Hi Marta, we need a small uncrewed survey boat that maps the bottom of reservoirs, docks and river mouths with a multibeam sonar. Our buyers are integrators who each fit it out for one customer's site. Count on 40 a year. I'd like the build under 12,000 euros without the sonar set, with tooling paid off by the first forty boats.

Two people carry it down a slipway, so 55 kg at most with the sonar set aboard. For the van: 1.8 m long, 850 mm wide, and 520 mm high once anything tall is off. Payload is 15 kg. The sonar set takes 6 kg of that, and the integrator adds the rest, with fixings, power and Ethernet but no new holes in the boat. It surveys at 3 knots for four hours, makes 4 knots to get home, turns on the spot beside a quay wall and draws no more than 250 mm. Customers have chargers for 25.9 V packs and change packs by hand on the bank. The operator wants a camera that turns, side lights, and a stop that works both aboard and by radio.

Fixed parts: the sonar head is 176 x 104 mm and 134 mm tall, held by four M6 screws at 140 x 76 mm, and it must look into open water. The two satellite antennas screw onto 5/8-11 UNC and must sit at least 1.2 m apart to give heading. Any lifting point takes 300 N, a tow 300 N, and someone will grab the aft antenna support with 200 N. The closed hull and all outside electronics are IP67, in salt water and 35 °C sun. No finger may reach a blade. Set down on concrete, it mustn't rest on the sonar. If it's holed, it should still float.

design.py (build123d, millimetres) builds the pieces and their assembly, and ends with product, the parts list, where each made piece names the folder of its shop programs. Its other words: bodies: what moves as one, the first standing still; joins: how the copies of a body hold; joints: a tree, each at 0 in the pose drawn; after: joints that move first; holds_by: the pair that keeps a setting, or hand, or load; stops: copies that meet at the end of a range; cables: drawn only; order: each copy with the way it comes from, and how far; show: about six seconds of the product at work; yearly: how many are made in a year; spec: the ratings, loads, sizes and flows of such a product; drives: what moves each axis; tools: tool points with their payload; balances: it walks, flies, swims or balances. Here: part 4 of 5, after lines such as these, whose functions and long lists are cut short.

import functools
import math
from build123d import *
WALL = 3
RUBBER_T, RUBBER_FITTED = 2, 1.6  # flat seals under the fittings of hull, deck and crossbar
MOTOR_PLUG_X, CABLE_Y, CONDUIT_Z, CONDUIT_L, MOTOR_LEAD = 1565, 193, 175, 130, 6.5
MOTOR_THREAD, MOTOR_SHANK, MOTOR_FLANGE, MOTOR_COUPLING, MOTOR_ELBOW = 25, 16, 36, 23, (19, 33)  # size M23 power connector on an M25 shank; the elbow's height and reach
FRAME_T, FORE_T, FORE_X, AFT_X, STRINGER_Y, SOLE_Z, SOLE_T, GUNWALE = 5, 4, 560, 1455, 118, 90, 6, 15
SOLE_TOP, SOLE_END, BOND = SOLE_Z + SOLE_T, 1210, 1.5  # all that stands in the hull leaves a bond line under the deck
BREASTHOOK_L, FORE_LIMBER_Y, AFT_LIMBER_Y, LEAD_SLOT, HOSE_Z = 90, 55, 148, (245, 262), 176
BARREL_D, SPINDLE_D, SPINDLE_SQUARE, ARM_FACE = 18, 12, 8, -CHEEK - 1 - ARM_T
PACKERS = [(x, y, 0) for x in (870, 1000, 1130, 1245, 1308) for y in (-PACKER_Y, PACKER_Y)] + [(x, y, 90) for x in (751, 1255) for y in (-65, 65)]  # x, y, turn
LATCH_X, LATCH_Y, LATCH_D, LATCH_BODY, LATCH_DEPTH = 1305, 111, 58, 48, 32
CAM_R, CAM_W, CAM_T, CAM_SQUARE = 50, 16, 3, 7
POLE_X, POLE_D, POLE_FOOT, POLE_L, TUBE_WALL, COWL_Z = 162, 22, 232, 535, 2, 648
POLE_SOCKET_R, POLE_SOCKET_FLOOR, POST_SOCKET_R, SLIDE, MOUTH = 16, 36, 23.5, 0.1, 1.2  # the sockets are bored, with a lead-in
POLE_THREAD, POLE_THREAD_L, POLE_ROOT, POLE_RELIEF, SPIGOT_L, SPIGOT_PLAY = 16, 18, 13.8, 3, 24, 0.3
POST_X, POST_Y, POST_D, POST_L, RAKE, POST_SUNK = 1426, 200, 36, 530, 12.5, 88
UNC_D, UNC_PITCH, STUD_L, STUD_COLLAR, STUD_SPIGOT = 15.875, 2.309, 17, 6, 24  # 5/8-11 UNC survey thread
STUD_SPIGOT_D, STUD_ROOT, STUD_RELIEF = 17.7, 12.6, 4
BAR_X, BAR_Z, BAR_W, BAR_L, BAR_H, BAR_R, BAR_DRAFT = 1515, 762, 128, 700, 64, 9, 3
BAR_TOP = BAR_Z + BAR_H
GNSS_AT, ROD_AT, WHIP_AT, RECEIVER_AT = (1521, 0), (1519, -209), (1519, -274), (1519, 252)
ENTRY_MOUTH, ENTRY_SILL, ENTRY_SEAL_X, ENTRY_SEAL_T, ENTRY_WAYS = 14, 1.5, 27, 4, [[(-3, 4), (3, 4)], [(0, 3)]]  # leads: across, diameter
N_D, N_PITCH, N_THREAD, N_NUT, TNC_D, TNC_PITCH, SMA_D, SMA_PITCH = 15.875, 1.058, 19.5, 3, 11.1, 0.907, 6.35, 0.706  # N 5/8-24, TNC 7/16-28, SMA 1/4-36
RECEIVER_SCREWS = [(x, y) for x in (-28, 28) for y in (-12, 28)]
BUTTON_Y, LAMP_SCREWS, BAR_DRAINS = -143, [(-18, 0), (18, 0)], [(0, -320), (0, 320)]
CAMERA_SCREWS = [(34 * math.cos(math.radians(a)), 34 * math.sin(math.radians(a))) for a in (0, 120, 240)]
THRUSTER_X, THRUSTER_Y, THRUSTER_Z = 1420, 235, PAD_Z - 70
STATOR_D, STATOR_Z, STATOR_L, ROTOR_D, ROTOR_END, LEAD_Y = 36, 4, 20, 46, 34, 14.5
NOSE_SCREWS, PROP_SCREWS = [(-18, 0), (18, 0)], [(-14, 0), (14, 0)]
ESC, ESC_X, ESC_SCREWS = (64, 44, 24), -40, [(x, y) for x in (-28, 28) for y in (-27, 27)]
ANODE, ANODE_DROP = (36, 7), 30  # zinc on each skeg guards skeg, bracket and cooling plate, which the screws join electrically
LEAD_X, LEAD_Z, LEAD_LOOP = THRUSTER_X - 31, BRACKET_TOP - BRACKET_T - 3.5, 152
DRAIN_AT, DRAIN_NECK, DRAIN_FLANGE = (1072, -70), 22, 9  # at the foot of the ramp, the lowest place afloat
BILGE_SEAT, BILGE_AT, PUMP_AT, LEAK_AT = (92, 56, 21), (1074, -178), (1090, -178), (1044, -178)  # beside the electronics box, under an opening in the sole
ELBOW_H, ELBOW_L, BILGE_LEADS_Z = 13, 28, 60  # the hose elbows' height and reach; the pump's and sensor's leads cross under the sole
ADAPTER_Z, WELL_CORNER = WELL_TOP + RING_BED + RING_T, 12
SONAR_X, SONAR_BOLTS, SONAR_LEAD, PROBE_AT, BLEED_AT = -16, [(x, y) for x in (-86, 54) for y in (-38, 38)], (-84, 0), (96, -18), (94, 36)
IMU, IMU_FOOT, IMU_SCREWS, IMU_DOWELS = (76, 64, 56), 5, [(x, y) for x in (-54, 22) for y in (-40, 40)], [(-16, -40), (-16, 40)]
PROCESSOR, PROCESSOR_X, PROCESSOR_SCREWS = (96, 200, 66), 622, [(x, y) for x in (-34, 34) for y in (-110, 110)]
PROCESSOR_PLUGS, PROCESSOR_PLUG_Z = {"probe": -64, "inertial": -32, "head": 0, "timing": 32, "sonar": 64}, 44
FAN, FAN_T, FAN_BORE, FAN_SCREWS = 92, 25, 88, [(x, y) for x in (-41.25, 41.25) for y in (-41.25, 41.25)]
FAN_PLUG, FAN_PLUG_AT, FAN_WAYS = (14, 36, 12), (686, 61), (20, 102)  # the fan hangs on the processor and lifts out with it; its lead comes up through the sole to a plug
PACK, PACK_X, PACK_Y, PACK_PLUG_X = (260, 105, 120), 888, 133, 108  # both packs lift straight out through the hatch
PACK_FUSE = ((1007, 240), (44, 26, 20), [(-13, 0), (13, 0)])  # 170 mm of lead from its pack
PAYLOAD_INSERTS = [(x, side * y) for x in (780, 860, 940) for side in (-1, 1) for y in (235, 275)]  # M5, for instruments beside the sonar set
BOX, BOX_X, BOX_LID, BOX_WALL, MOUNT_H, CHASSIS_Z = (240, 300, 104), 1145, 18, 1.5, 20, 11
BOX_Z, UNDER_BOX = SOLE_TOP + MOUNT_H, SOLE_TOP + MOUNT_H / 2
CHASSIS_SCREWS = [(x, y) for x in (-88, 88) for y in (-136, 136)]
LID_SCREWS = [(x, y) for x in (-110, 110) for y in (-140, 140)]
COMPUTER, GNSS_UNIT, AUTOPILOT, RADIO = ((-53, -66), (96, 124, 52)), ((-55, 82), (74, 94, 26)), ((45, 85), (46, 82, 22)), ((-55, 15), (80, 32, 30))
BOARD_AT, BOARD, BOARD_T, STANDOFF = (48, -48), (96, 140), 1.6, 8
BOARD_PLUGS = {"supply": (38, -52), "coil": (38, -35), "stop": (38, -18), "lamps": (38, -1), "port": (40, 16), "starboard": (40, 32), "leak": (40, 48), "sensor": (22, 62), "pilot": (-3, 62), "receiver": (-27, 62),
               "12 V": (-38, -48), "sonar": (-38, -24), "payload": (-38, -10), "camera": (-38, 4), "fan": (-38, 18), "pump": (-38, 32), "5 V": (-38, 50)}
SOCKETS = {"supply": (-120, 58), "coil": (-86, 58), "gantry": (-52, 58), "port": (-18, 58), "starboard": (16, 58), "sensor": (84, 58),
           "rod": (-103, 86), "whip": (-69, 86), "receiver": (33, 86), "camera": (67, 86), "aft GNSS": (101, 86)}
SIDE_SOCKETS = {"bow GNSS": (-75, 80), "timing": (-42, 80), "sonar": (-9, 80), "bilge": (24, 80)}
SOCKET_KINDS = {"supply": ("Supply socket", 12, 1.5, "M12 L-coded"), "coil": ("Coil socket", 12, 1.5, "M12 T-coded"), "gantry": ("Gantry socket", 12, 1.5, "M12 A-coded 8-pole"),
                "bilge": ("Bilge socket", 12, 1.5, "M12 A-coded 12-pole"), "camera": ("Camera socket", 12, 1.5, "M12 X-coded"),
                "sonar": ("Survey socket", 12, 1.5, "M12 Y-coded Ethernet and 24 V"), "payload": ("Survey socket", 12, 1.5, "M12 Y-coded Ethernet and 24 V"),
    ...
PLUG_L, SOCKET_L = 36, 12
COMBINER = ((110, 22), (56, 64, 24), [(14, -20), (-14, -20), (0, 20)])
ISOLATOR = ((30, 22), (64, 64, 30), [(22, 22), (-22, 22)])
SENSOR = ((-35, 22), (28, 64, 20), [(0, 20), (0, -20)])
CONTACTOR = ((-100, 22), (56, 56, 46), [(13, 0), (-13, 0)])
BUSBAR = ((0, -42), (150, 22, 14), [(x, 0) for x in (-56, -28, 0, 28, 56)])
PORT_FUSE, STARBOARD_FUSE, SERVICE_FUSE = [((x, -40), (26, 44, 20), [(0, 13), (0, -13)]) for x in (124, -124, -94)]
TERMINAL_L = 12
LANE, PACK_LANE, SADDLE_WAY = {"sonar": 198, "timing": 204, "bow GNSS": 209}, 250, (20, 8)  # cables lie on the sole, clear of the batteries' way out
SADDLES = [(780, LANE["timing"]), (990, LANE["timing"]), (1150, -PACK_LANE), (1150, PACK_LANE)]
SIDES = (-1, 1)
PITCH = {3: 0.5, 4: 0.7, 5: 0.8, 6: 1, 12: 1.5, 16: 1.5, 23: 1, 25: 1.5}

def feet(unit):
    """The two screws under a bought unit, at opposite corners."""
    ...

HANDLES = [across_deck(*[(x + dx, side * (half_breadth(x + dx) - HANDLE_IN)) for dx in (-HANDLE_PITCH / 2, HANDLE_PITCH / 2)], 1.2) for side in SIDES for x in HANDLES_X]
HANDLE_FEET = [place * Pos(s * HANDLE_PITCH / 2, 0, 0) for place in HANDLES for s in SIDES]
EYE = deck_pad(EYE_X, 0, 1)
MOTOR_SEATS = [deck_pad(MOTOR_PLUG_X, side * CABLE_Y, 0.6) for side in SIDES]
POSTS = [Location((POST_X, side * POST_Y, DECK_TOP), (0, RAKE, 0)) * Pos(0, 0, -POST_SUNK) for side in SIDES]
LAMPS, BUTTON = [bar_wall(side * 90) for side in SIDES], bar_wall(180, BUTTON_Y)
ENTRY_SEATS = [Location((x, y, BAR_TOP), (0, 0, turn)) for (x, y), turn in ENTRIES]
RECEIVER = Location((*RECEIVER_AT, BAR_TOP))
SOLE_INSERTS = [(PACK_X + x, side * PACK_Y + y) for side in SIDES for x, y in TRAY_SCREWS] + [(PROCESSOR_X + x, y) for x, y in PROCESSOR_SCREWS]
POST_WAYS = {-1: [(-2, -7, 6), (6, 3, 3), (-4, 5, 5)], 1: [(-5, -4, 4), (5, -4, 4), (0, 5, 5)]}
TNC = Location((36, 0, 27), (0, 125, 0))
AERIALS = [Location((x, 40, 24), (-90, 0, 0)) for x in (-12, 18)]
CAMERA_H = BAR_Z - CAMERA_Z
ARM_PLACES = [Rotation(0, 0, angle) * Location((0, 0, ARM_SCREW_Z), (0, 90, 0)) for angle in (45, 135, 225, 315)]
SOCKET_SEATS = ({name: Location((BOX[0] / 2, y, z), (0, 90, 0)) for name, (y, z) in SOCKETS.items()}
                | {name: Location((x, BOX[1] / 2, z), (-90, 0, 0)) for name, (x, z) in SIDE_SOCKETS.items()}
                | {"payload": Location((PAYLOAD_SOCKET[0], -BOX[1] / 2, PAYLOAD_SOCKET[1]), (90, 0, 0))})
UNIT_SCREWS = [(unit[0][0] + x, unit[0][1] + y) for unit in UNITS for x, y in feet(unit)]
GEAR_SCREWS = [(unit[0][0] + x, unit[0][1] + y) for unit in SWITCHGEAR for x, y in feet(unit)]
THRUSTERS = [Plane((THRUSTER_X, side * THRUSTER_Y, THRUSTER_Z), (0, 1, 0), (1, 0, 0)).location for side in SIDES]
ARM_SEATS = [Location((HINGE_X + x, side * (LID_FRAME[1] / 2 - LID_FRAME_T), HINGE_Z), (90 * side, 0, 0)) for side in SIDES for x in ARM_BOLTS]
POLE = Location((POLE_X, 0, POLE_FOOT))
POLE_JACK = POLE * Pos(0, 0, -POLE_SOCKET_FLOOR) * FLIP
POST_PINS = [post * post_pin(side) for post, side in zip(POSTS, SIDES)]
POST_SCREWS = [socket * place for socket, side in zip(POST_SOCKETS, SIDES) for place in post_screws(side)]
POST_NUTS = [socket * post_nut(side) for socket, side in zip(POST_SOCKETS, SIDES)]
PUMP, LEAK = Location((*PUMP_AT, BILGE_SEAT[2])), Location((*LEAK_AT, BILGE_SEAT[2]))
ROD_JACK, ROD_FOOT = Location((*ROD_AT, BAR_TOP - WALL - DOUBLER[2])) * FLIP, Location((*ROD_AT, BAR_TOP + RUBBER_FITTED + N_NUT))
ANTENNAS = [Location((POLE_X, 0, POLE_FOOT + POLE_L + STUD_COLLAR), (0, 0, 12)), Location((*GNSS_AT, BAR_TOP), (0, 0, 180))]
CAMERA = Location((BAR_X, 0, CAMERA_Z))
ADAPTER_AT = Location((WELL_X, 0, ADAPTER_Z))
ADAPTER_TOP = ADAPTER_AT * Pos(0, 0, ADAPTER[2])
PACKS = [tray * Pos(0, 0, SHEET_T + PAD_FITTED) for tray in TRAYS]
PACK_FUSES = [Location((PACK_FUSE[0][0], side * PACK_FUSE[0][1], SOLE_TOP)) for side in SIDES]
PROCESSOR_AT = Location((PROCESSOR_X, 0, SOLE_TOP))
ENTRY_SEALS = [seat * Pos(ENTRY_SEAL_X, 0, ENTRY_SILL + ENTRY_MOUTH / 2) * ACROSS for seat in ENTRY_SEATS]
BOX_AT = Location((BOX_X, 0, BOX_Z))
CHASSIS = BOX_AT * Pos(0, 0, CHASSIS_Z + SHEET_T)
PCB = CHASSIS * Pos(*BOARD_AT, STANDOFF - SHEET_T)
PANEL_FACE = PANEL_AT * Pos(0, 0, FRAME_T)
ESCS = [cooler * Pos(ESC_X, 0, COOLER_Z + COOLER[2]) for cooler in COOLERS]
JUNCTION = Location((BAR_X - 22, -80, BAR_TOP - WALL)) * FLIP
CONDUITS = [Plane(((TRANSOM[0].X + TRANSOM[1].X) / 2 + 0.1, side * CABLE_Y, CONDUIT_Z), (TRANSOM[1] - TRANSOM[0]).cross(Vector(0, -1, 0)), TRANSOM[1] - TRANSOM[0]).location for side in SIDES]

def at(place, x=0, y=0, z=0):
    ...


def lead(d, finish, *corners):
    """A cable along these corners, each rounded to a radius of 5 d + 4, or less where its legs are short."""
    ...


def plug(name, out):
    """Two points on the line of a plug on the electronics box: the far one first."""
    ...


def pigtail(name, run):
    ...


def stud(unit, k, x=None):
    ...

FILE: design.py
def processor(name, out):
    """Two points on the line of a plug on the sonar processor: the far one first."""
    return [at(PROCESSOR_AT, PROCESSOR[0] / 2 + PLUG_L + x, PROCESSOR_PLUGS[name], PROCESSOR_PLUG_Z) for x in (out, 0)]


def link(d, a, i, b, j, x):
    return lead(d, RED, stud(a, i), stud(a, i, x), stud(b, j, x), stud(b, j))


def along_lane(name, x):
    """Along the sole from x, past the starboard battery, and up to the side of the box."""
    y, socket = LANE[name], BOX_X + SIDE_SOCKETS[name][0]
    return (x, y, ON_SOLE), (socket - 30, y, ON_SOLE), (socket, 226, ON_SOLE + 45), *plug(name, 40)


def from_bilge(*start):
    """Up through the sole, and out under the box to its side."""
    return lead(4, GREY, *start, (BOX_X - 20, 58, BILGE_LEADS_Z), (BOX_X - 20, 58, UNDER_BOX), (BOX_X - 20, 175, UNDER_BOX), (BOX_X + SIDE_SOCKETS["bilge"][0], 226, ON_SOLE + 45), *plug("bilge", 40))


def through_fan_plug(end):
    """Two points on the line of the fan's plug: the far one, over a hole in the sole, first."""
    return [(FAN_PLUG_AT[0], y, SOLE_TOP + FAN_PLUG[2] / 2) for y in (FAN_WAYS[end], FAN_PLUG_AT[1] + SIDES[end] * FAN_PLUG[1] / 2)]


def into_entry(k, way, out):
    """Through the seal of a cable entry and down into the crossbar."""
    y, z = ENTRY_WAYS[k][way][0], ENTRY_SILL + ENTRY_MOUTH / 2
    return [at(ENTRY_SEATS[k], x, y, z) for x in (out, ENTRY_SEAL_X, -4)] + [at(ENTRY_SEATS[k], -4, y, -22)]


def terminal(name, z=None):
    pad = at(PCB, *BOARD_PLUGS[name], BOARD_T)
    return pad if z is None else Vector(pad.X, pad.Y, BOX_Z + z)


def port(unit, x, y, z=None):
    top = at(CHASSIS * Pos(*unit[0]), x, y, unit[1][2])
    return top if z is None else Vector(top.X, top.Y, BOX_Z + z)


def down_post(side, k, top=17):
    """Through the bung of a post, and out through its foot."""
    x, y, _ = POST_WAYS[side][k]
    return at(POSTS[side > 0], x, y, POST_L + top), at(POSTS[side > 0], x, y, -52)


def motor_lead(side):
    """The thruster's own lead, from the stator to its plug; and from the deck socket to the plug on the speed controller."""
    duct, seat, conduit, esc = (places[side > 0] for places in (THRUSTERS, MOTOR_SEATS, CONDUITS, ESCS))
    x, y, under, top = LEAD_X, side * CABLE_Y, LEAD_Z, at(esc, ESC[0] / 2 - 8, 0, ESC[2] + 16)
    slot = Vector(AFT_X, side * LEAD_SLOT[0], LEAD_SLOT[1] + 2)
    return [lead(MOTOR_LEAD, BLACK, at(duct, 0, LEAD_Y, STATOR_Z), (x, side * THRUSTER_Y, THRUSTER_Z + LEAD_Y), (x, side * THRUSTER_Y, under), (x, side * LEAD_LOOP, under), (x + 65, side * LEAD_LOOP, under), (x + 120, y, under),
                 (at(conduit, 9, 0, LEAD_Z - CONDUIT_Z).X, y, under), at(conduit, 9, 0, CONDUIT_L / 2 + 52), at(seat, MOTOR_ELBOW[1], 0, RUBBER_FITTED + MOTOR_ELBOW[0])),
            lead(MOTOR_LEAD, BLACK, at(seat, z=RUBBER_FITTED - MOTOR_SHANK), at(seat, z=-40), slot + Vector(30, 0, 0), (top.X, slot.Y, slot.Z), top + Vector(0, 0, 50), top)]


def pack_leads(side, plus, minus):
    """From a pack's plug to its fuse; from there, beside the return, through a saddle to a stud and a lane on the panel."""
    red, black = (at(PACKS[side > 0], PACK_PLUG_X + dx, side * 24, PACK[2] + 8) for dx in (-4, 6))
    live, fused = (at(PACK_FUSES[side > 0], x, y, PACK_FUSE[1][2] + TERMINAL_L) for x, y in PACK_FUSE[2])

    def aft(dy, unit, k, lane):
        y = side * (PACK_LANE + dy)
        return (1105, y, ON_SOLE), (1195, y, ON_SOLE), (1280, y - side * 45, BOX_Z + 140), (lane - 22, y - side * 45, BOX_Z + 140), stud(unit, k, lane), stud(unit, k)

    return [lead(5.5, RED, red, (red.X, live.Y, red.Z), live + Vector(0, 0, 40), live),
            lead(5.5, RED, fused, fused + Vector(0, 0, 32), fused + Vector(48, 0, 32), *aft(4, COMBINER, *plus)),
            lead(5.5, BLACK, black, black + Vector(0, side * 50, 0), (1075, side * (PACK_LANE - 10), ON_SOLE + 40), *aft(-4, BUSBAR, *minus))]


def controller_lead(side, dy, d, finish, *source):
    end = at(ESCS[side > 0], -ESC[0] / 2, dy, 14)
    return lead(d, finish, *source, end + Vector(-42, -side * 62, 42), end + Vector(-42, 0, 0), end)


RED, BLACK, GREY, BLUE = "red rubber", "black rubber", "grey plastic", "blue plastic"
HIGH, ON_SOLE = BAR_TOP - 16, SOLE_TOP + 4.5
# Rails
#   25.9 V, 2 x 25 Ah: each pack, on 6 mm2 > its own 40 A fuse > ideal-diode combiner, so that neither pack charges the other > isolator 100 A > current sensor > contactor 100 A, on 10 mm2
#     > a 30 A fuse for each speed controller (20 A, 27 A peak), on 6 mm2; returns on the busbar. The controllers limit their own inrush, and freewheel instead of feeding back
#   25.9 V, 6.3 A with everything on at 23 V: tapped after the sensor > 10 A service fuse, on 1.5 mm2 > interface board, whose soldered 15 A fuse only backs it up > a fuse in a holder for each branch:
#     sonar processor 2.1 A (4 A fuse), payload socket 1.5 A (3 A), bilge pump 0.8 A (1.5 A), camera 0.3 A (1 A), stop loop with the contactor coil 0.15 A (1 A), lamps 0.1 A (0.5 A), fan 0.1 A (0.5 A),
#     12 V converter 1 A (2 A), 5 V converter 0.3 A (1 A). The units that are named for 24 V take 18 to 32 V
#   12 V, 1.7 A, which never leaves the box: board > computer, data radio, GNSS receiver and kill relay
#   5 V, 1 A: board > autopilot and watchdog; outside the box, control receiver and current sensor behind a resettable fuse each, and the leak sensor behind 470 ohm
# Loads and inputs
#   each motor: its speed controller, three-core lead through the deck socket and the conduit; no brake, no encoder; throttle from the autopilot by way of the board
#   stop button and kill relay: in series with the contactor coil, so either cuts both thrusters; harness through the port post
#   leak sensor: starts the bilge pump and tells the autopilot, which warns the operator; the thrusters keep running. Sensor, pump and fan share the bilge harness
#   battery voltage and current: divider on the board, and the current sensor > autopilot, which turns for home at 23 V
#   camera with its pan and tilt motors: Ethernet from the computer and 24 V from the board, through the starboard post
#   GNSS antennas, rod and whip: 50 ohm leads and jacks to receiver, radio and computer;  sonar head, probe and inertial unit: sonar processor
#   timing: the GNSS receiver's second pulse and position > sonar processor, which passes them to the inertial unit
# Supply, return and signal cores that run together are drawn as one lead, without their ring terminals, small plugs and ties
CABLES = motor_lead(-1) + motor_lead(1) + pack_leads(-1, (0, 1372), (4, 1385)) + pack_leads(1, (1, 1350), (0, 1385)) + [
    link(7, COMBINER, 2, ISOLATOR, 0, 1378), link(7, ISOLATOR, 1, SENSOR, 0, 1378), link(7, SENSOR, 1, CONTACTOR, 0, 1364),
    link(5.5, CONTACTOR, 1, PORT_FUSE, 0, 1345), link(5.5, CONTACTOR, 1, STARBOARD_FUSE, 0, 1366), link(3.5, SENSOR, 1, SERVICE_FUSE, 0, 1392),
    controller_lead(-1, -12, 5.5, RED, stud(PORT_FUSE, 1), stud(PORT_FUSE, 1, 1365)), controller_lead(1, 12, 5.5, RED, stud(STARBOARD_FUSE, 1), stud(STARBOARD_FUSE, 1, 1365)),
    controller_lead(-1, 0, 5.5, BLACK, stud(BUSBAR, 3), stud(BUSBAR, 3, 1365)), controller_lead(1, 0, 5.5, BLACK, stud(BUSBAR, 1), stud(BUSBAR, 1, 1365)),
    controller_lead(-1, 12, 3, GREY, *plug("port", 22)[::-1]), controller_lead(1, -12, 3, GREY, *plug("starboard", 22)[::-1]),
    lead(3.5, RED, stud(SERVICE_FUSE, 1), stud(SERVICE_FUSE, 1, 1375), *plug("supply", 30)), lead(3.5, BLACK, stud(BUSBAR, 2), stud(BUSBAR, 2, 1375), *plug("supply", 30)),
    lead(3.5, GREY, at(PANEL_FACE * Pos(*CONTACTOR[0]), 0, -20, CONTACTOR[1][2]), at(PANEL_FACE * Pos(*CONTACTOR[0]), 0, -20, 105), *plug("coil", 30)),
    lead(3, GREY, at(PANEL_FACE * Pos(*SENSOR[0]), 0, 0, SENSOR[1][2]), at(PANEL_FACE * Pos(*SENSOR[0]), 0, 0, 100), *plug("sensor", 30)),
    # bow antenna: down the pole to its plug, and on from the jack
    lead(4, BLACK, at(ANTENNAS[0] * TNC, z=30), at(ANTENNAS[0] * TNC, z=62), (POLE_X + 72, 6, COWL_Z + 62), (POLE_X + 33, 0, COWL_Z + 40), (POLE_X + 3, 0, COWL_Z - 22), at(POLE, z=340), at(POLE, z=16 - POLE_THREAD_L)),
    lead(4, BLACK, at(POLE_JACK, z=RUBBER_FITTED + 16), at(POLE_JACK, z=45), (POLE_X + 55, 25, POLE_FOOT - 77), (290, 80, 203), (FORE_X - 80, 135, 203), (FORE_X + 40, 135, 203), *along_lane("bow GNSS", 690)),
    # bilge
    from_bilge(at(LEAK, z=12), at(LEAK, z=BILGE_LEADS_Z - BILGE_SEAT[2]), (BILGE_AT[0], -90, BILGE_LEADS_Z)), from_bilge(at(PUMP, 0, 22, 45), at(PUMP, 0, 90, 45)),
    lead(3, GREY, (PROCESSOR_X + FAN / 2, FAN_WAYS[0], SOLE_Z - 8), (FAN_PLUG_AT[0], FAN_WAYS[0], SOLE_Z - 8), *through_fan_plug(0)),
    from_bilge(*through_fan_plug(1)[::-1], (FAN_PLUG_AT[0], FAN_WAYS[1], SOLE_Z - 20), (1030, FAN_WAYS[1], SOLE_Z - 20), (1075, 58, BILGE_LEADS_Z)),
    # sonar
    lead(6, BLUE, *processor("sonar", 24)[::-1], (730, 120, SOLE_TOP + 30), *along_lane("sonar", 730)),
    lead(4, GREY, *processor("timing", 38)[::-1], (744, 120, SOLE_TOP + 40), *along_lane("timing", 736)),
    lead(7, BLACK, at(ADAPTER_AT, *SONAR_LEAD, 26), *processor("head", 60)),
    lead(4, BLACK, at(ADAPTER_TOP, SONAR_X, -10, IMU[2]), at(ADAPTER_TOP, SONAR_X, -10, IMU[2] + 26), (775, -32, ADAPTER_Z + 88), *processor("inertial", 30)),
    lead(4, BLACK, at(ADAPTER_AT, *PROBE_AT, 20 - RUBBER_FITTED), at(ADAPTER_AT, *PROBE_AT, 48), (895, -58, ADAPTER_Z + 48), *processor("probe", 40)),
    # starboard post: control receiver, aft antenna, camera
    lead(4, BLACK, at(RECEIVER, -58, 0, 24), at(RECEIVER, -80, 0, 22), (1446, 188, BAR_TOP + 6), *into_entry(0, 0, 52), *down_post(1, 0), (1345, 150, 208), *plug("receiver", 35)),
    lead(4, BLACK, at(ANTENNAS[1] * TNC, z=30), at(ANTENNAS[1] * TNC, z=50), (1442, 22, BAR_TOP - 22), (1434, 58, BAR_TOP - 40), (1428, 102, BAR_TOP - 38), (1434, 132, BAR_TOP - 12), *into_entry(0, 1, 58), *down_post(1, 1), (1350, 160, 204),
         *plug("aft GNSS", 30)),
    lead(5, BLUE, at(CAMERA, z=CAMERA_H), at(CAMERA, z=CAMERA_H + 26), (BAR_X + 20, 90, HIGH - 14), (BAR_X + 20, 150, HIGH), *down_post(1, 2), (1340, 170, 200), *plug("camera", 32)),
    # port post: rod, whip, and the harness for lamps and stop button
    lead(6, BLACK, at(ROD_JACK, z=15), *down_post(-1, 0, 2), (1345, -170, 202), *plug("rod", 32)),
    lead(3, BLACK, (WHIP_AT[0] - 20, WHIP_AT[1] + 28, BAR_TOP + 4), (WHIP_AT[0] - 34, -215, BAR_TOP + 4), *into_entry(1, 0, 46), *down_post(-1, 1), (1350, -150, 210), *plug("whip", 30)),
    lead(5, GREY, at(JUNCTION, 0, 18, 12), at(JUNCTION, 0, 60, 14), (BAR_X - 6, -165, HIGH + 2), *down_post(-1, 2, 21), (1355, -140, 200), *plug("gantry", 38)),
]
for finish, s in ((RED, -1.3), (BLACK, 1.3)):
    CABLES += [lead(2, finish, at(BUTTON, 0, s, RUBBER_FITTED - 24), at(BUTTON, 0, s, -40), (BAR_X - 22 + s, -80, BAR_Z + 20), at(JUNCTION, s, 0, 20))]
    CABLES += [lead(2, finish, at(lamp, 0, s, RUBBER_FITTED), at(lamp, 0, s, -35), (BAR_X - 27, side * 250, HIGH - 10 + s), (BAR_X - 27, side * 47 - 80, HIGH - 4 + s), at(JUNCTION, -5, -side * 18, 15 - s)) for lamp, side in zip(LAMPS, SIDES)]
# Inside the electronics box
CABLES += [lead(2.5, finish, *pigtail(socket, 12), terminal(name, (SOCKETS | SIDE_SOCKETS)[socket][1] - 14), terminal(name)) for socket, name, finish in
           (("supply", "supply", RED), ("coil", "coil", GREY), ("gantry", "stop", GREY), ("gantry", "lamps", GREY), ("port", "port", GREY), ("starboard", "starboard", GREY), ("sensor", "sensor", GREY),
            ("bilge", "leak", GREY), ("bilge", "pump", RED), ("bilge", "fan", RED))]
CABLES += [lead(3, finish, *pigtail(socket, 25), port(unit, x, y, z), port(unit, x, y)) for socket, unit, x, y, z, finish in
           (("rod", RADIO, 28, -6, 92, BLACK), ("whip", COMPUTER, 38, 0, 88, BLACK), ("camera", COMPUTER, 38, 50, 98, BLUE), ("receiver", AUTOPILOT, 8, -28, 80, GREY), ("aft GNSS", GNSS_UNIT, 24, 10, 86, BLACK), ("bow GNSS", GNSS_UNIT, -15, 10, 80, BLACK),
            ("sonar", COMPUTER, 20, 50, 92, BLUE), ("timing", GNSS_UNIT, 10, 20, 80, GREY), ("payload", COMPUTER, 30, -40, 92, BLUE))]
CABLES += [lead(2.5, RED, terminal(name), terminal(name, z), port(unit, x, y, z), port(unit, x, y)) for name, unit, x, y, z in
           (("12 V", COMPUTER, 20, -33, 82), ("12 V", RADIO, 14, 6, 76), ("12 V", GNSS_UNIT, 24, -36, 70), ("5 V", AUTOPILOT, -14, -30, 56), ("pilot", AUTOPILOT, 0, -10, 62))]
CABLES += [lead(2.5, RED, terminal(name), terminal(name, 80), *pigtail(name, 30)[::-1]) for name in ("sonar", "payload", "camera", "receiver")]
CABLES += [lead(3, BLUE, port(COMPUTER, x, 50), port(COMPUTER, x, 50, z), port(unit, 0, y, z), port(unit, 0, y)) for unit, x, y, z in ((RADIO, -10, 0, 84), (GNSS_UNIT, -25, -20, 90), (AUTOPILOT, 6, 20, 104))]


# ================================================================ the product
def copies(name, first, last=None):
    return [f"{name}-{k}" for k in (range(1, first + 1) if last is None else range(first, last + 1))]


def share(name, each, k):
    """The copies that belong to the k-th of several like assemblies."""
    return copies(name, each * (k - 1) + 1, each * k)


def made(name, material, finish, **more):
    return {name: {"folder": name.lower().replace(" ", "_"), "material": material, "finish": finish, **more}}


def bought(name, what, finish, material, grams, threads=(), **more):
    return {name: {"bought": what, "finish": finish, "material": material, "grams": grams, **({"threads": list(threads)} if threads else {}), **more}}


def standard(what, *names):
    return {name: {"bought": what, **({} if what.split()[0] in ("INSERT", "ORING") else {"material": STEEL, "finish": "stainless steel"})} for name in names}


def thread(d, points, z0, z1, male=False, pitch=None, place=Location()):
    return [{"male": male, "d": d, "pitch": pitch or PITCH[d], "from": list(at(place, x, y, z0)), "to": list(at(place, x, y, z1))} for x, y in points]


def put(names, way=(0, 0, 1), travel=60):
    return {"put": [names] if isinstance(names, str) else names, "from": [round(c, 5) for c in way], "travel": travel}


def outward(place, sign=1):
    return tuple(Plane(place).z_dir * sign)


def group(name, steps, way=(0, 0, 1), travel=300):
    return [{"group": name, "steps": steps}, put("@" + name, way, travel)]


STEEL, ALLOY, SHEET, EPDM, AXIS = "stainless steel 316", "aluminium 6061-T6", "aluminium 5052-H32", "rubber EPDM", [(0, 0)]
ORANGE, NAVY, WHITE, DARK, LIGHT, BROWN = "#ff6410 plastic", "#1b1d5c plastic", "white plastic", "black plastic", "light grey plastic", "#6b4423 plastic"
UP, DOWN, AFT, AHEAD, RAKED = (0, 0, 1), (0, 0, -1), (1, 0, 0), (-1, 0, 0), outward(POSTS[0])
NAMES = {-1: "Port", 1: "Starboard"}
FIN_NAMES = {(k, side): f"{NAMES[side]} {word} fin" for k, word in enumerate(("fore", "middle", "aft")) for side in SIDES}
KNEE_NAMES = [f"{NAMES[side]} {word} knee" for side in SIDES for word in ("fore", "aft")]
POST_SOCKET_NAMES = [f"{NAMES[side]} post socket" for side in SIDES]
SOCKET_NUTS = {12: "Socket nut", 8: "Small socket nut", TNC_D: "TNC nut", SMA_D: "SMA nut"}
GNSS, CAM, MOTOR = "GNSS survey antenna, 5/8-11 UNC, TNC", "turret camera with pan and tilt servo motors, 24 V 6 W, IP67", "flooded brushless outrunner motor kit 46 mm, 9 slots, 12 magnets, 24 V 450 W"
HINGE, LATCH = "embedded torque hinge 11 N m", "flush lift-and-turn hatch latch, quarter turn, sealed"

PIECES = {
    **made("Hull", "ASA", NAVY), **made("Deck", "ASA", ORANGE), **made("Hatch", "ASA", ORANGE), **made("Crossbar", "ASA", ORANGE), **made("Crossbar cover", "ASA", ORANGE), **made("Sonar well", "ASA", NAVY),
    **{name: entry for fin in FIN_NAMES.values() for name, entry in made(fin, "PA12", "#ff6410 paint").items()}, **made("Conduit", "PA12", "#1b1d5c paint"), **made("Keel", "PA12", "#1b1d5c paint"),
    **{name: entry for frame in ("Fore bulkhead", "Aft bulkhead", "Stringer", "Skeg girder", "Post web", "Sole", "Breasthook", "Bow gunwale", "Side gunwale", "Stern gunwale") for name, entry in made(frame, "ABS", LIGHT).items()},
    **made("Coaming", "ASA", ORANGE), **made("Carling", "ASA", ORANGE), **made("Post ring", "ASA", ORANGE), **made("Hatch packer", "rubber CR", BLACK), **made("Power panel", "ABS V0", DARK), **made("Bow foam", "foam", "#e6dfb8 foam"), **made("Side foam", "foam", "#e6dfb8 foam"),
    **made("Hatch gasket", "foam", BLACK), **made("Tray pad", "foam", BLACK), **made("Cooling gasket", EPDM, BLACK),
    **{name: entry for end in NAMES.values() for seal in ("post bung", "entry seal") for name, entry in made(f"{end} {seal}", EPDM, BLACK).items()},
    **{name: entry for printed in ("Port hinge bracket", "Starboard hinge bracket", "Latch keeper", "Pole collar", "Bilge seat", "Post head", "Pole cowl", "Cable entry", "Nozzle", "Motor base", "Nose cone", "Weed guard", *KNEE_NAMES)
       for name, entry in made(printed, "PA12", DARK).items()},
    **{name: entry for socket in POST_SOCKET_NAMES for name, entry in made(socket, "PA12", "#ff6410 paint").items()},
    **made("Pole socket", "phenolic laminate", BROWN, threads=thread(POLE_THREAD, AXIS, 0, -POLE_SOCKET_FLOOR)), **made("Post foot", ALLOY, "aluminium"),
    **made("Pole foot", ALLOY, "aluminium", threads=thread(POLE_THREAD, AXIS, -POLE_RELIEF, -POLE_THREAD_L, True)),
    **made("Port propeller", "PA12", "blue plastic"), **made("Starboard propeller", "PA12", "blue plastic"),
    **{name: entry for plate in ("Hinge arm", "Well ring", "Eye backing", "Antenna doubler", "Thruster bracket") for name, entry in made(plate, ALLOY, "aluminium").items()},
    **{name: entry for sheet in ("Hatch frame", "Battery tray", "Chassis") for name, entry in made(sheet, SHEET, "aluminium").items()},
    **made("Skeg", SHEET, "#1b1d5c paint"), **made("Bow pole", ALLOY, "black paint"), **made("Post", ALLOY, "#2a2826 paint"), **made("Cooling plate", ALLOY, "aluminium"), **made("Sonar adapter", ALLOY, "aluminium"),
    **made("Antenna stud", ALLOY, "aluminium", threads=thread(UNC_D, AXIS, STUD_COLLAR + STUD_RELIEF, STUD_COLLAR + STUD_L, True, UNC_PITCH)),
    **made("Latch cam", STEEL, "stainless steel"), **made("Shaft", STEEL, "stainless steel"), **made("Collar", STEEL, "stainless steel"), **made("Bush", "phenolic laminate", BROWN), **made("Interface board", "FR4", "#1c6b34 plastic"),

    **bought("Handle", "bridge handle, 117 mm centres, for M6", ORANGE, "PA6-GF30", 45), **bought("Tow eye", "folding pad eye 48 mm", "chrome", STEEL, 75),
    **bought("Hinge barrel", HINGE, "stainless steel", STEEL, 14), **bought("Hinge shaft", HINGE, "stainless steel", STEEL, 7, thread(4, AXIS, ARM_FACE + 0.2, ARM_FACE + 10)),
    **bought("Spindle washer", "large washer ISO 7093 M4", "stainless steel", STEEL, 1),
    **bought("Latch body", LATCH, "chrome", STEEL, 110, thread(LATCH_BODY, AXIS, -2, -16, True, 1.5)), **bought("Latch handle", LATCH, "chrome", STEEL, 55, thread(4, AXIS, 0.2 - LATCH_DEPTH - CAM_T, 8 - LATCH_DEPTH)),
    **bought("Latch nut", "ring nut M48x1.5", DARK, "PA6", 5, thread(LATCH_BODY, AXIS, 0, 7, pitch=1.5)), **bought("Cam washer", "large washer ISO 7093 M4", "stainless steel", STEEL, 1),
    **bought("Drain body", "flanged drain socket M16x1.5, to bond in", DARK, "ABS", 8, thread(16, AXIS, -DRAIN_FLANGE, WALL)), **bought("Drain plug", "screw plug M16x1.5", DARK, "PA6", 6, thread(16, AXIS, 0, -12, True)),
    **bought("Bilge pump", "submersible bilge pump 24 V 18 W, 10 l/min, with a non-return valve", "red plastic", "ABS", 170), **bought("Fan", "sealed fan 92 x 25, 24 V 2 W", DARK, "PBT-GF30", 90),
    **bought("Pump hose", "hose 9.5 x 13.5, 500 long", BLACK, EPDM, 42), **bought("Bleed hose", "hose 9.5 x 13.5, 600 long", BLACK, EPDM, 50), **bought("Hose clip", "stepless hose clip 14 mm", "stainless steel", STEEL, 2),
    **bought("Hose elbow", "elbow skin fitting M16x1.5 for 10 mm hose", WHITE, "acetal (POM)", 9, thread(16, AXIS, 0, -16, True)), **bought("Vent", "membrane vent M12x1.5 IP67", DARK, "PA6", 3, thread(12, AXIS, 0, -12, True)),
    **bought("Vent seal", "sealing washer 12 x 18 x 2", BLACK, EPDM, 0.3),
    **bought("Motor socket", "three-pole deck socket 40 A IP68, size M23 on an M25x1.5 shank, with its tail", "#56585c plastic", "PA6", 32, thread(MOTOR_THREAD, AXIS, 0, -MOTOR_SHANK, True) + thread(MOTOR_COUPLING, AXIS, 3, 9, True)),
    **bought("Motor plug", "three-pole elbow plug 40 A IP68, size M23, with a coupling nut", "#56585c plastic", "PA6", 42, thread(MOTOR_COUPLING, AXIS, 3, 9.5)),
    **bought("Motor nut", "lock nut M25x1.5", DARK, "PA6", 3, thread(MOTOR_THREAD, AXIS, 0, 6)), **bought("Motor seal", "sealing washer 25 x 36 x 2", BLACK, EPDM, 1.2),
    **bought("Elbow nut", "skin fitting's nut M16x1.5", WHITE, "acetal (POM)", 3, thread(16, AXIS, 0, 8)), **bought("Probe sleeve", "insulating shoulder washer for M16", WHITE, "PA6", 1),
    **bought("Anode", "disc anode 36 x 7, tapped M5", "zinc", "zinc", 48, thread(5, AXIS, 0, ANODE[1])), **bought("Pole cap", "blanking plug with a pull tab for a 24 mm hole", BLACK, EPDM, 7),
    **bought("Socket cap", "blanking plug with a pull tab for a 38 mm hole, 20 deep", BLACK, EPDM, 15),
    **bought("Fan plug", "two-pole in-line connector IP67 in an adhesive clip", DARK, "PA6", 7),
    **bought("Pole jack", "sealed blind-mate coaxial jack 50 ohm, M16x1.5", "chrome", "brass C360", 36, thread(16, AXIS, 0, -14, True)), **bought("Pole plug", "blind-mate coaxial plug 50 ohm", "chrome", "brass C360", 6),
    **bought("Antenna plug", "TNC plug for 4 mm coaxial cable, sealed", "chrome", "brass C360", 14, thread(TNC_D, AXIS, 3, 10, pitch=TNC_PITCH)),
    **{name: entry for seal in ("Drain seal", "Elbow seal", "Jack seal", "Probe seal") for name, entry in bought(seal, "sealing washer 16 x 26 x 2", BLACK, EPDM, 0.8).items()},
    **{name: entry for washer in ("Keel washer", "Socket washer") for name, entry in bought(washer, "large washer ISO 7093 M5", "stainless steel", STEEL, 1.5).items()},
    **bought("Handle washer", "large washer ISO 7093 M6", "stainless steel", STEEL, 2.8), **bought("Button seal", "sealing washer 16 x 20 x 2", BLACK, EPDM, 0.3),
    **bought("Handle seal", "sealing washer 6 x 22 x 2", "#f06018 rubber", "silicone", 0.8), **bought("Latch seal", "sealing washer 48 x 57 x 2", BLACK, EPDM, 1.8),
    **bought("Ferrule seal", "sealing washer 16 x 22 x 2", BLACK, EPDM, 0.5), **bought("Cable clamp", "bonded open clip for 6.5 mm cable", DARK, "PA6", 2),
    **bought("Sonar gasket", "O-ring 210 x 2.5", BLACK, EPDM, 4), **bought("Head seal", "face seal of the sonar head", BLACK, EPDM, 3.5),
    **bought("Cable saddle", "bonded saddle for three cables", DARK, "PA6", 3), **bought("Battery strap", "webbing strap 25 mm with a cam buckle, 250 daN", "black fabric", "fabric", 45),
    **bought("Processor screw", "knurled thumb screw DIN 653 M4x8", "stainless steel", STEEL, 6, thread(4, AXIS, 0, -8, True)), **bought("Thrust washer", "polished thrust washer 8 x 20 x 1.5", "stainless steel", STEEL, 3),
    **bought("Eye gasket", "base gasket of the pad eye", BLACK, EPDM, 4), **bought("Lamp gasket", "base gasket of the side lamp", BLACK, EPDM, 5),
    **bought("GNSS base", GNSS, "#ffb800 plastic", "PC", 560, thread(UNC_D, AXIS, 0, 20, pitch=UNC_PITCH) + thread(TNC_D, AXIS, 3, 10, True, TNC_PITCH, TNC)), **bought("GNSS bumper", GNSS, "#38383c plastic", "PC", 90), **bought("GNSS radome", GNSS, WHITE, "PC", 70),
    **bought("Antenna bolt", "hexagon bolt 5/8-11 UNC x 7/8", "stainless steel", STEEL, 68, thread(UNC_D, AXIS, 0, -22, True, UNC_PITCH)),
    **bought("Rod antenna", "collinear antenna 2.4 GHz 8 dBi, N connector", "#aab0a4 plastic", "PVC", 130), **bought("Rod ferrule", "collinear antenna 2.4 GHz 8 dBi, N connector", "chrome", ALLOY, 72, thread(N_D, AXIS, 0, 10, pitch=N_PITCH)),
    **bought("Rod jack", "N bulkhead jack 5/8-24 UNEF for 6 mm coaxial cable, sealed", "chrome", "brass C360", 36, thread(N_D, AXIS, 0, -N_THREAD, True, N_PITCH)),

    **{name: entry for nut_name, size, d, pitch, height, grams in (("Rod nut", "5/8-24 UNEF", N_D, N_PITCH, N_NUT, 3), ("TNC nut", "7/16-28 UNEF", TNC_D, TNC_PITCH, 3, 2), ("SMA nut", "1/4-36 UNS", SMA_D, SMA_PITCH, 2, 0.6))
       for name, entry in bought(nut_name, "jack nut " + size, "chrome", "brass C360", grams, thread(d, AXIS, 0, height, pitch=pitch)).items()},
    **bought("Whip antenna", "whip antenna 4G on a stud foot", DARK, "ABS", 90, thread(6, AXIS, 0, -14, True)),
    **bought("Receiver case", "control receiver 2.4 GHz 5 V in an IP67 box", "#b4b2a8 plastic", "PC", 130, thread(4, RECEIVER_SCREWS, 0, 8) + [t for place in AERIALS for t in thread(6, AXIS, 0, -8, pitch=0.7, place=place)]),
    **bought("Receiver lid", "control receiver 2.4 GHz 5 V in an IP67 box", "#b4b8b8 plastic", "PC", 35), **bought("Aerial", "right-angle aerial 2.4 GHz, SMA", WHITE, "ABS", 10, thread(6, AXIS, 0, -7, True, 0.7)),
    **bought("Port lamp", "red LED side lamp 24 V 1 W, sealed", DARK, "PC", 40, thread(4, LAMP_SCREWS, 0, 8)), **bought("Red lens", "red LED side lamp 24 V 1 W, sealed", "#8c1018 plastic", "PC", 10),
    **bought("Starboard lamp", "green LED side lamp 24 V 1 W, sealed", DARK, "PC", 40, thread(4, LAMP_SCREWS, 0, 8)), **bought("Green lens", "green LED side lamp 24 V 1 W, sealed", "#0b5a50 plastic", "PC", 10),
    **bought("Stop button", "latching stop button 16 mm, 36 V 2 A, IP67, with potted leads", "chrome", STEEL, 20, thread(16, AXIS, 0, -14, True)), **bought("Terminal block", "gel-filled terminal block IP68, 4 poles, adhesive base", "orange plastic", "PA6", 12),
    **bought("Camera base", CAM, WHITE, "PC", 130, thread(4, CAMERA_SCREWS, CAMERA_H, CAMERA_H - 8)), **bought("Camera turret", CAM, WHITE, "PC", 90), **bought("Camera ball", CAM, WHITE, "PC", 130), **bought("Camera window", CAM, "#1c1012 plastic", "glass", 6),
    **bought("Stator", MOTOR, "copper", "copper", 95), **bought("Rotor", MOTOR, "blackened steel", "stainless steel 430", 110, thread(3, PROP_SCREWS, ROTOR_END, ROTOR_END - 5)),
    **bought("Speed controller", "sensorless reversing speed controller 36 V 40 A, freewheeling, with an inrush limiter", "#303848 paint", ALLOY, 110),
    **bought("Sonar head", "multibeam sonar head 400 kHz", "#24262a plastic", "PA6", 2900, thread(6, SONAR_BOLTS, 0, -12)), **bought("Sound probe", "sound-speed probe", "stainless steel", "titanium grade 2", 200, thread(16, AXIS, 0, 20, True)),
    **bought("Inertial unit", "inertial measuring unit", "#b02020 paint", ALLOY, 400), **bought("Sonar processor", "sonar processor 24 V 48 W", "#2c3a58 paint", ALLOY, 1300, thread(4, FAN_SCREWS, 0, 8)),
    **bought("Battery", "lithium-ion battery pack 25.9 V 25 Ah 650 Wh with protection board and thermistor", "#2656a8 plastic", "ABS", 4300), **bought("Leak sensor", "leak sensor 5 V", "yellow plastic", "ABS", 12),
    **bought("Rubber mount", "anti-vibration mount 20 x 20, M6 male and female", DARK, STEEL, 16, thread(6, AXIS, 0, -14, True) + thread(6, AXIS, MOUNT_H, MOUNT_H - 8)),
    **bought("Electronics box", "aluminium enclosure 300 x 240 x 122 IP67 with four lugs, drilled", "#3a3d42 paint", SHEET, 780, thread(4, CHASSIS_SCREWS, CHASSIS_Z, WALL) + thread(4, LID_SCREWS, BOX[2], BOX[2] - 12)),
    **bought("Box lid", "aluminium enclosure lid 300 x 240 with its foamed-in seal", "#3a3d42 paint", SHEET, 390),
    **{name: entry for piece, d, pitch, kind in SOCKET_KINDS.values()
       for name, entry in bought(piece, kind + " panel connector with its plug, IP67", *((DARK, "PA6") if d in (8, 12) else ("chrome", "brass C360")), 14 if d > 8 else 7, thread(d, AXIS, 0, -SOCKET_L, True, pitch)).items()},
    **{name: entry for args, unit in ((("Computer", "fanless computer with 4G modem 12 V 12 W", DARK, ALLOY, 560), COMPUTER), (("GNSS receiver", "two-antenna RTK receiver 12 V 3 W", "yellow paint", ALLOY, 160), GNSS_UNIT),
                                      (("Autopilot", "autopilot with inertial sensor 5 V 2 W", "orange plastic", "ABS", 75), AUTOPILOT), (("Data radio", "data radio 2.4 GHz 12 V 5 W", "aluminium", ALLOY, 90), RADIO))
       for name, entry in bought(*args, thread(3, feet(unit), 0, 6)).items()},
    **{name: entry for args, unit in ((("Combiner", "dual ideal-diode battery combiner 36 V, 2 x 60 A", DARK, "PA6", 110), COMBINER), (("Isolator", "battery isolator switch 48 V 100 A", "red plastic", "PA6", 150), ISOLATOR),
                                      (("Current sensor", "Hall current sensor 100 A", "blue plastic", "PA6", 45), SENSOR), (("Contactor", "sealed contactor 100 A, coil 18 to 32 V 3.6 W", DARK, "PA6", 190), CONTACTOR),
                                      (("Busbar", "covered busbar 100 A, five studs", DARK, "PA6", 100), BUSBAR), (("Thruster fuse", "covered holder with a 30 A fuse", DARK, "PA6", 25), PORT_FUSE),
                                      (("Service fuse", "covered holder with a 10 A fuse", DARK, "PA6", 25), SERVICE_FUSE), (("Pack fuse", "covered holder with a 40 A fuse", DARK, "PA6", 25), PACK_FUSE))
       for name, entry in bought(*args, thread(4, feet(unit), 0, 8)).items()},

    **standard("INSERT M4x6", "Sole insert", "Hinge insert", "Cover insert", "Nozzle insert"), **standard("INSERT M4x5", "Panel insert"), **standard("INSERT M5x6", "Keel insert", "Payload insert", "Socket insert"),
    **standard("ISO4035 M16x1.5", "Button nut", "Probe nut"), **standard("ISO4035 M12x1.5", "Vent nut", "Socket nut"), **standard("ISO4035 M8x1", "Small socket nut"),
    **standard("ISO7040 M5", "Eye nut", "Frame nut", "Post nut"), **standard("ISO7040 M6", "Handle nut", "Whip nut", "Mount nut"),
    **standard("ISO7089 M16", "Antenna washer"), **standard("ISO4026 M4x6", "Collar screw"), **standard("ISO2338 4x10", "Inertial dowel"), **standard("STANDOFF M3x8", "Standoff"),
    **standard("ISO4762 M3x8", "Controller screw"), **standard("ISO4762 M4x8", "Hinge screw"), **standard("ISO4762 M4x10", "Inertial screw"), **standard("ISO4762 M5x16", "Frame screw"), **standard("ISO4762 M4x16", "Lid screw"),
    **standard("ISO4762 M4x12", "Adapter screw"), **standard("ISO4762 M5x20", "Post bolt"), **standard("ISO4762 M6x16", "Sonar screw"), **standard("ISO4762 M6x40", "Handle screw"),
    **standard("ISO7380 M3x6", "Unit screw", "Board screw"), **standard("ISO7380 M3x8", "Propeller screw"), **standard("ISO7380 M4x8", "Cam screw", "Spindle screw", "Tray screw", "Chassis screw"),
    **standard("ISO7380 M4x10", "Cover screw", "Receiver screw", "Lamp screw", "Camera screw", "Panel screw"), **standard("ISO7380 M4x12", "Switchgear screw", "Fuse screw"), **standard("ISO7380 M4x30", "Fan screw"),
    **standard("ISO7380 M5x10", "Keel screw", "Anode screw"), **standard("ISO7380 M5x12", "Socket screw"), **standard("ISO7380 M5x14", "Skeg screw"), **standard("ISO7380 M6x10", "Mount screw"),
    **standard("ISO10642 M4x16", "Nozzle screw"), **standard("ISO10642 M5x20", "Eye screw"), **standard("ISO10642 M5x25", "Bracket screw"),
    **standard("TAPPING 2.9x9.5", "Entry screw", "Guard screw"), **standard("TAPPING 2.9x13", "Arm screw"), **standard("TAPPING 2.9x16", "Nose screw"),
    **standard("ORING 18x2.5", "Pole O-ring"), **standard("ORING 31x3", "Post O-ring"),
}

PAIRS = list(enumerate(SIDES, 1))
GUNWALES = ["Bow gunwale-1", "Side gunwale-1", "Side gunwale-2", "Stern gunwale-1"]
KNEES, FIN_COPIES = [name + "-1" for name in KNEE_NAMES], [name + "-1" for name in FIN_NAMES.values()]
# Shells and frames are bonded with methacrylate adhesive, nylon and metal with epoxy, rubber with polyurethane, foam with contact adhesive.
# Hull and deck are formed as a pair from one batch of sheet, so that they shrink alike. The hull lies in its trimming cradle, and the frames lock into each other.
# The joint strips and the pole's socket are bonded into the deck on the bench: they make a lip that leads it down into the hull's rim, and are buttered full to both shells.
# The post sockets belong to the hull, and stand free in the deck's holes; the gaps are filled with sealant and closed by the rings.
# The boat is the gantry's jig: the posts stand bolted in their sockets while heads and crossbar are bonded onto them, so it comes off and goes on as one.
# The well ring is bedded in polyurethane. A cooling gasket sticks to its plate only, so that both can be renewed; the screws under water are set in jointing paste.
# The hinge brackets are bonded on one rod through their bores. The lid is bonded to its frame last, held down on 7 mm gauge blocks, which sets the squeeze of its gasket.
# Machine screws without a lock nut are set in thread locker, those through a shell in sealant; O-rings and the pole's thread are greased.
# Bulkheads and post webs are bonded to the deck too, across their bond line; only their join to the hull is listed
JOINS = ([[name, "Hull-1", "glue"] for name in ["Deck-1", "Fore bulkhead-1", "Aft bulkhead-1", "Breasthook-1", "Keel-1", "Sonar well-1", "Bilge seat-1", "Drain body-1"]
          + copies("Stringer", 2) + copies("Skeg girder", 2) + copies("Post web", 2) + copies("Conduit", 2) + copies("Cable clamp", 4) + GUNWALES]
         + [[name, "Deck-1", "glue"] for name in FIN_COPIES + KNEES + ["Coaming-1", "Pole collar-1", "Port hinge bracket-1", "Starboard hinge bracket-1"] + copies("Carling", 2) + copies("Latch keeper", 2) + copies("Post ring", 2) + GUNWALES]
         + [[name, "Aft bulkhead-1", "glue"] for piece in ("Side foam", "Post web", "Skeg girder", "Side gunwale") for name in copies(piece, 2)]
         + [[name, "Fore bulkhead-1", "glue"] for name in ["Bow foam-1"] + copies("Stringer", 2) + copies("Side gunwale", 2)]
         + [[name, "Sole-1", "glue"] for name in ["Fan plug-1"] + copies("Stringer", 2) + copies("Cable saddle", len(SADDLES))]
         + [[name, "Bilge seat-1", "glue"] for name in ("Leak sensor-1", "Bilge pump-1")] + [["Pole cap-1", "Sole-1", "press"]]
         + [[name, "Bow pole-1", "glue"] for name in ("Pole cowl-1", "Antenna stud-1", "Pole foot-1")]
         + [["Hatch gasket-1", "Coaming-1", "glue"], ["Terminal block-1", "Crossbar-1", "glue"], ["Antenna doubler-1", "Crossbar-1", "glue"], ["Well ring-1", "Sonar well-1", "glue"],
            ["Breasthook-1", "Bow gunwale-1", "glue"], ["Pole socket-1", "Bow gunwale-1", "glue"], ["Pole socket-1", "Pole collar-1", "glue"], ["Pole plug-1", "Pole foot-1", "glue"], ["Pole O-ring-1", "Pole foot-1", "press"]]
         + [[f"{hose} hose-1", name, "clamp"] for k, (hose, barb) in enumerate((("Pump", "Hose elbow-1"), ("Bleed", "Hose elbow-2"), ("Bleed", "Hose elbow-3"), ("Pump", "Bilge pump-1")), 1) for name in (barb, f"Hose clip-{k}")]
         + [[name, host, "glue"] for name in copies("Hatch packer", len(PACKERS)) for host in ("Hatch frame-1", "Hatch-1")]
         + [[name, host, "press"] for piece, count, host in (("Panel insert", 4, "Aft bulkhead-1"), ("Sole insert", len(SOLE_INSERTS), "Sole-1"), ("Payload insert", len(PAYLOAD_INSERTS), "Sole-1"), ("Keel insert", 2, "Keel-1"),
                                                             ("Standoff", 4, "Chassis-1"), ("Inertial dowel", 2, "Sonar adapter-1")) for name in copies(piece, count)])
for k, side in PAIRS:
    JOINS += [[f"{piece}-{k}", f"{host}-{k}", "glue"] for piece, host in (("Post", "Post head"), ("Post foot", "Post"), ("Stator", "Motor base"), ("Thrust washer", "Rotor"), ("Tray pad", "Battery tray"), ("Cooling plate", "Cooling gasket"))]
    JOINS += [[f"{NAMES[side]} post socket-1", name, "glue"] for name in ("Aft bulkhead-1", f"Post web-{k}", f"Post ring-{k}", f"Post nut-{k}")]
    JOINS += [[name, f"{NAMES[side]} post socket-1", "press"] for name in share("Socket insert", len(POST_SCREWS) // 2, k)]
    JOINS += [[f"Hinge insert-{k}", f"{NAMES[side]} hinge bracket-1", "press"], [f"Post head-{k}", "Crossbar-1", "glue"], [f"Shaft-{k}", f"Rotor-{k}", "press"], [f"Socket cap-{k}", f"Carling-{k}", "press"]]
    JOINS += [[name, f"Side gunwale-{k}", "glue"] for name in KNEES[2 * k - 2:2 * k]] + [[name, f"{host}-{k}", "tie"] for name in share("Battery strap", 2, k) for host in ("Battery tray", "Battery")]
    JOINS += [[f"{NAMES[side]} post bung-1", f"Post-{k}", "press"], [f"Post O-ring-{k}", f"Post foot-{k}", "press"], [f"{NAMES[side]} entry seal-1", f"Cable entry-{3 - k}", "press"]]  # rubber, squeezed all round
    JOINS += [[name, f"{host}-{k}", "press"] for piece, each, host in (("Bush", 2, "Motor base"), ("Nozzle insert", 4, "Nozzle"), ("Cover insert", 4, "Post head")) for name in share(piece, each, k)]


def one_by_one(name, places, sign=1, first=1):
    return [put(f"{name}-{k}", outward(place, sign)) for k, place in enumerate(places, first)]


def thruster_steps(k, side):
    arms = [THRUSTERS[k - 1] * place for place in ARM_PLACES]
    rotor = [put(f"Rotor-{k}"), put(f"Shaft-{k}", AFT), put(f"Thrust washer-{k}", AHEAD), put(f"{NAMES[side]} propeller-1", AFT), put(share("Propeller screw", 2, k), AFT)]
    motor = [put(f"Motor base-{k}"), put(f"Bush-{2 * k - 1}", AHEAD), put(f"Stator-{k}", AFT), put(f"Bush-{2 * k}", AFT), *group(f"rotor {k}", rotor, AFT, 80), put(f"Collar-{k}", AHEAD), put(f"Collar screw-{k}", (0, 1, 0)),
             put(f"Nose cone-{k}", AHEAD), put(share("Nose screw", 2, k), AHEAD)]
    steps = [put(f"Nozzle-{k}"), put(share("Nozzle insert", 4, k)), *group(f"motor {k}", motor, AHEAD, 80), *one_by_one("Arm screw", arms, first=4 * k - 3), put(f"Weed guard-{k}", AHEAD, 80), put(share("Guard screw", 4, k), AHEAD),
             put(f"Thruster bracket-{k}"), put(share("Nozzle screw", 4, k))]
    return [{"group": f"thruster {k}", "steps": steps}, {"put": [f"@thruster {k}"], "path": [[0, 0, -5], [260, 0, 0]]}, put(share("Bracket screw", 2, k), DOWN)]


def antenna_steps(k):
    return [put([f"GNSS {part}-{k}" for part in ("base", "bumper", "radome")]), put(f"Antenna plug-{k}", outward(ANTENNAS[k - 1] * TNC), 20)]


def elbow_steps(k):
    return [put(f"Elbow seal-{k}"), put(f"Hose elbow-{k}"), put(f"Elbow nut-{k}", DOWN)]


def post_socket_steps(k, side):
    each = len(POST_SCREWS) // 2
    places, first = POST_SCREWS[each * (k - 1):each * k], each * (k - 1) + 1
    steps = [put(f"{NAMES[side]} post socket-1"), *one_by_one("Socket insert", places, first=first), put(f"Post nut-{k}", tuple(Plane(POST_NUTS[k - 1]).x_dir))]
    return [*group(f"post socket {k}", steps, AHEAD, 100), *one_by_one("Socket washer", places, first=first), *one_by_one("Socket screw", places, first=first)]


def socket_steps():
    steps, fitted = [], []
    for name, (piece, d, _, _) in SOCKET_KINDS.items():
        for part, sign, travel in ((piece, 1, 60), (SOCKET_NUTS[d], -1, 15)):
            fitted.append(part)
            steps.append(put(f"{part}-{fitted.count(part)}", outward(BOX_AT * SOCKET_SEATS[name], sign), travel))
    return steps


SOLE_STEPS = [put("Sole-1"), put(copies("Sole insert", len(SOLE_INSERTS)) + copies("Payload insert", len(PAYLOAD_INSERTS))), put(copies("Cable saddle", len(SADDLES))), put(copies("Rubber mount", 4)), put(copies("Mount nut", 4), DOWN),
              put("Fan plug-1"), put(copies("Pack fuse", 2)), put(copies("Fuse screw", 4), DOWN), put(copies("Stringer", 2), DOWN), put("Fore bulkhead-1", AHEAD), put("Bow foam-1", AHEAD)]
SONAR_STEPS = [put("Sonar adapter-1"), put(copies("Inertial dowel", 2)), put("Head seal-1", DOWN), put("Sonar head-1", DOWN), put(copies("Sonar screw", 4)),
               put("Probe seal-1", DOWN), put("Sound probe-1", DOWN), put("Probe sleeve-1"), put("Probe nut-1"), *elbow_steps(3), put("Inertial unit-1"), put(copies("Inertial screw", 4))]
CHASSIS_STEPS = [put("Chassis-1"), put(copies("Standoff", 4), DOWN), put(["Computer-1", "GNSS receiver-1", "Autopilot-1", "Data radio-1"]), put(copies("Unit screw", len(UNIT_SCREWS)), DOWN), put("Interface board-1"), put(copies("Board screw", 4))]
PANEL_STEPS = [put("Power panel-1"), put(["Combiner-1", "Isolator-1", "Current sensor-1", "Contactor-1", "Busbar-1", "Service fuse-1"] + copies("Thruster fuse", 2), AHEAD), put(copies("Switchgear screw", len(GEAR_SCREWS)), AFT)]
FRAME_STEPS = [put("Aft bulkhead-1"), put(copies("Panel insert", 4), AHEAD), put(copies("Post web", 2), AHEAD), *[step for k, side in PAIRS for step in post_socket_steps(k, side)],
               *group("power panel", PANEL_STEPS, AHEAD, 60), put(copies("Panel screw", 4), AHEAD), put(copies("Side foam", 2), AHEAD)]
DECK_STEPS = [put("Deck-1"), put(FIN_COPIES), put("Coaming-1"), put("Hatch gasket-1"), put(copies("Carling", 2), DOWN), put(copies("Latch keeper", 2), DOWN),
              *one_by_one("Handle seal", HANDLE_FEET), *one_by_one("Handle", HANDLES), *one_by_one("Handle screw", HANDLE_FEET), *[put(name, outward(place, -1)) for name, place in zip(KNEES, HANDLES)],
              *one_by_one("Handle washer", HANDLE_FEET, -1), *one_by_one("Handle nut", HANDLE_FEET, -1),
              put("Eye gasket-1", outward(EYE)), put("Tow eye-1", outward(EYE)), put(copies("Eye screw", 2), outward(EYE)), put("Eye backing-1", outward(EYE, -1)), put(copies("Eye nut", 2), outward(EYE, -1)),
              *one_by_one("Motor seal", MOTOR_SEATS), *one_by_one("Motor socket", MOTOR_SEATS), *one_by_one("Motor nut", MOTOR_SEATS, -1),
              *group("pole socket", [put("Pole socket-1"), put("Pole collar-1"), put("Jack seal-1", DOWN), put("Pole jack-1", DOWN)], DOWN, 100), *[put(name, DOWN, 100) for name in GUNWALES]]
for k, side in PAIRS:
    DECK_STEPS += [{"group": f"hinge {k}", "steps": [put(f"{NAMES[side]} hinge bracket-1"), put(f"Hinge insert-{k}", (0, -side, 0)), put([f"Hinge barrel-{k}", f"Hinge shaft-{k}"], (0, -side, 0)), put(f"Hinge screw-{k}", (0, -side, 0)),
                                                     put(f"Hinge arm-{k}", (0, side, 0)), put(f"Spindle washer-{k}", (0, side, 0)), put(f"Spindle screw-{k}", (0, side, 0))]},
                   put(f"@hinge {k}", DOWN, 150)]
LID_STEPS = [*group("hatch frame", [put("Hatch frame-1"), put(copies("Hatch packer", len(PACKERS)))], UP, 80), put(copies("Frame nut", 4)), *one_by_one("Frame screw", ARM_SEATS)]
POLE_STEPS = [put("Bow pole-1"), put("Pole foot-1", DOWN), put("Pole plug-1", DOWN), put("Pole O-ring-1", DOWN), put("Antenna stud-1"), put("Pole cowl-1", AFT), *antenna_steps(1)]
COVER_STEPS = [put("Crossbar cover-1"), put(["Camera base-1", "Camera turret-1", "Camera ball-1", "Camera window-1"], DOWN), put(copies("Camera screw", 3)),
               *[step for k, _ in PAIRS for step in group(f"head {k}", [put(f"Post head-{k}"), put(share("Cover insert", 4, k), DOWN)], UP, 60)], put(copies("Cover screw", 8), DOWN)]
CROSSBAR_STEPS = [put("Crossbar-1"), *one_by_one("Lamp gasket", LAMPS), put(["Port lamp-1", "Red lens-1"], outward(LAMPS[0])), put(["Starboard lamp-1", "Green lens-1"], outward(LAMPS[1])), *one_by_one("Lamp screw", [lamp for lamp in LAMPS for _ in LAMP_SCREWS], -1),
                  put("Button seal-1", outward(BUTTON)), put("Stop button-1", outward(BUTTON)), put("Button nut-1", outward(BUTTON, -1), 30), put("Terminal block-1", DOWN),
                  *antenna_steps(2), put("Antenna washer-1", DOWN), put("Antenna bolt-1", DOWN), put("Antenna doubler-1", DOWN), put("Rod jack-1", DOWN), put("Ferrule seal-1"), put("Rod nut-1"), put(["Rod ferrule-1", "Rod antenna-1"]),
                  put("Whip antenna-1"), put("Whip nut-1", DOWN), put(["Receiver case-1", "Receiver lid-1"]), put(copies("Receiver screw", 4), DOWN), put(copies("Aerial", 2), (0, 1, 0)), put(copies("Cable entry", 2)), put(copies("Entry screw", 4), DOWN),
                  put("Starboard entry seal-1", outward(ENTRY_SEALS[0]), 20), put("Port entry seal-1", outward(ENTRY_SEALS[1]), 20)]
GANTRY_STEPS = [put(copies("Post ring", 2))]
for k, side in PAIRS:
    GANTRY_STEPS += group(f"post {k}", [put(f"Post-{k}"), put(f"Post foot-{k}", outward(POSTS[0], -1)), put(f"Post O-ring-{k}", outward(POSTS[0], -1)), put(f"{NAMES[side]} post bung-1", RAKED)], RAKED, 120)
GANTRY_STEPS += [*[put(f"Post bolt-{k}", outward(place), 200) for k, place in enumerate(POST_PINS, 1)], *group("cover", COVER_STEPS, RAKED, 150), *group("crossbar", CROSSBAR_STEPS, UP, 120)]
HATCH_STEPS = [put("Hatch-1"), put(copies("Latch seal", 2))] + [put([f"Latch body-{k}", f"Latch handle-{k}"]) for k, _ in PAIRS] + [put(copies(name, 2), DOWN) for name in ("Latch nut", "Latch cam", "Cam washer", "Cam screw")]
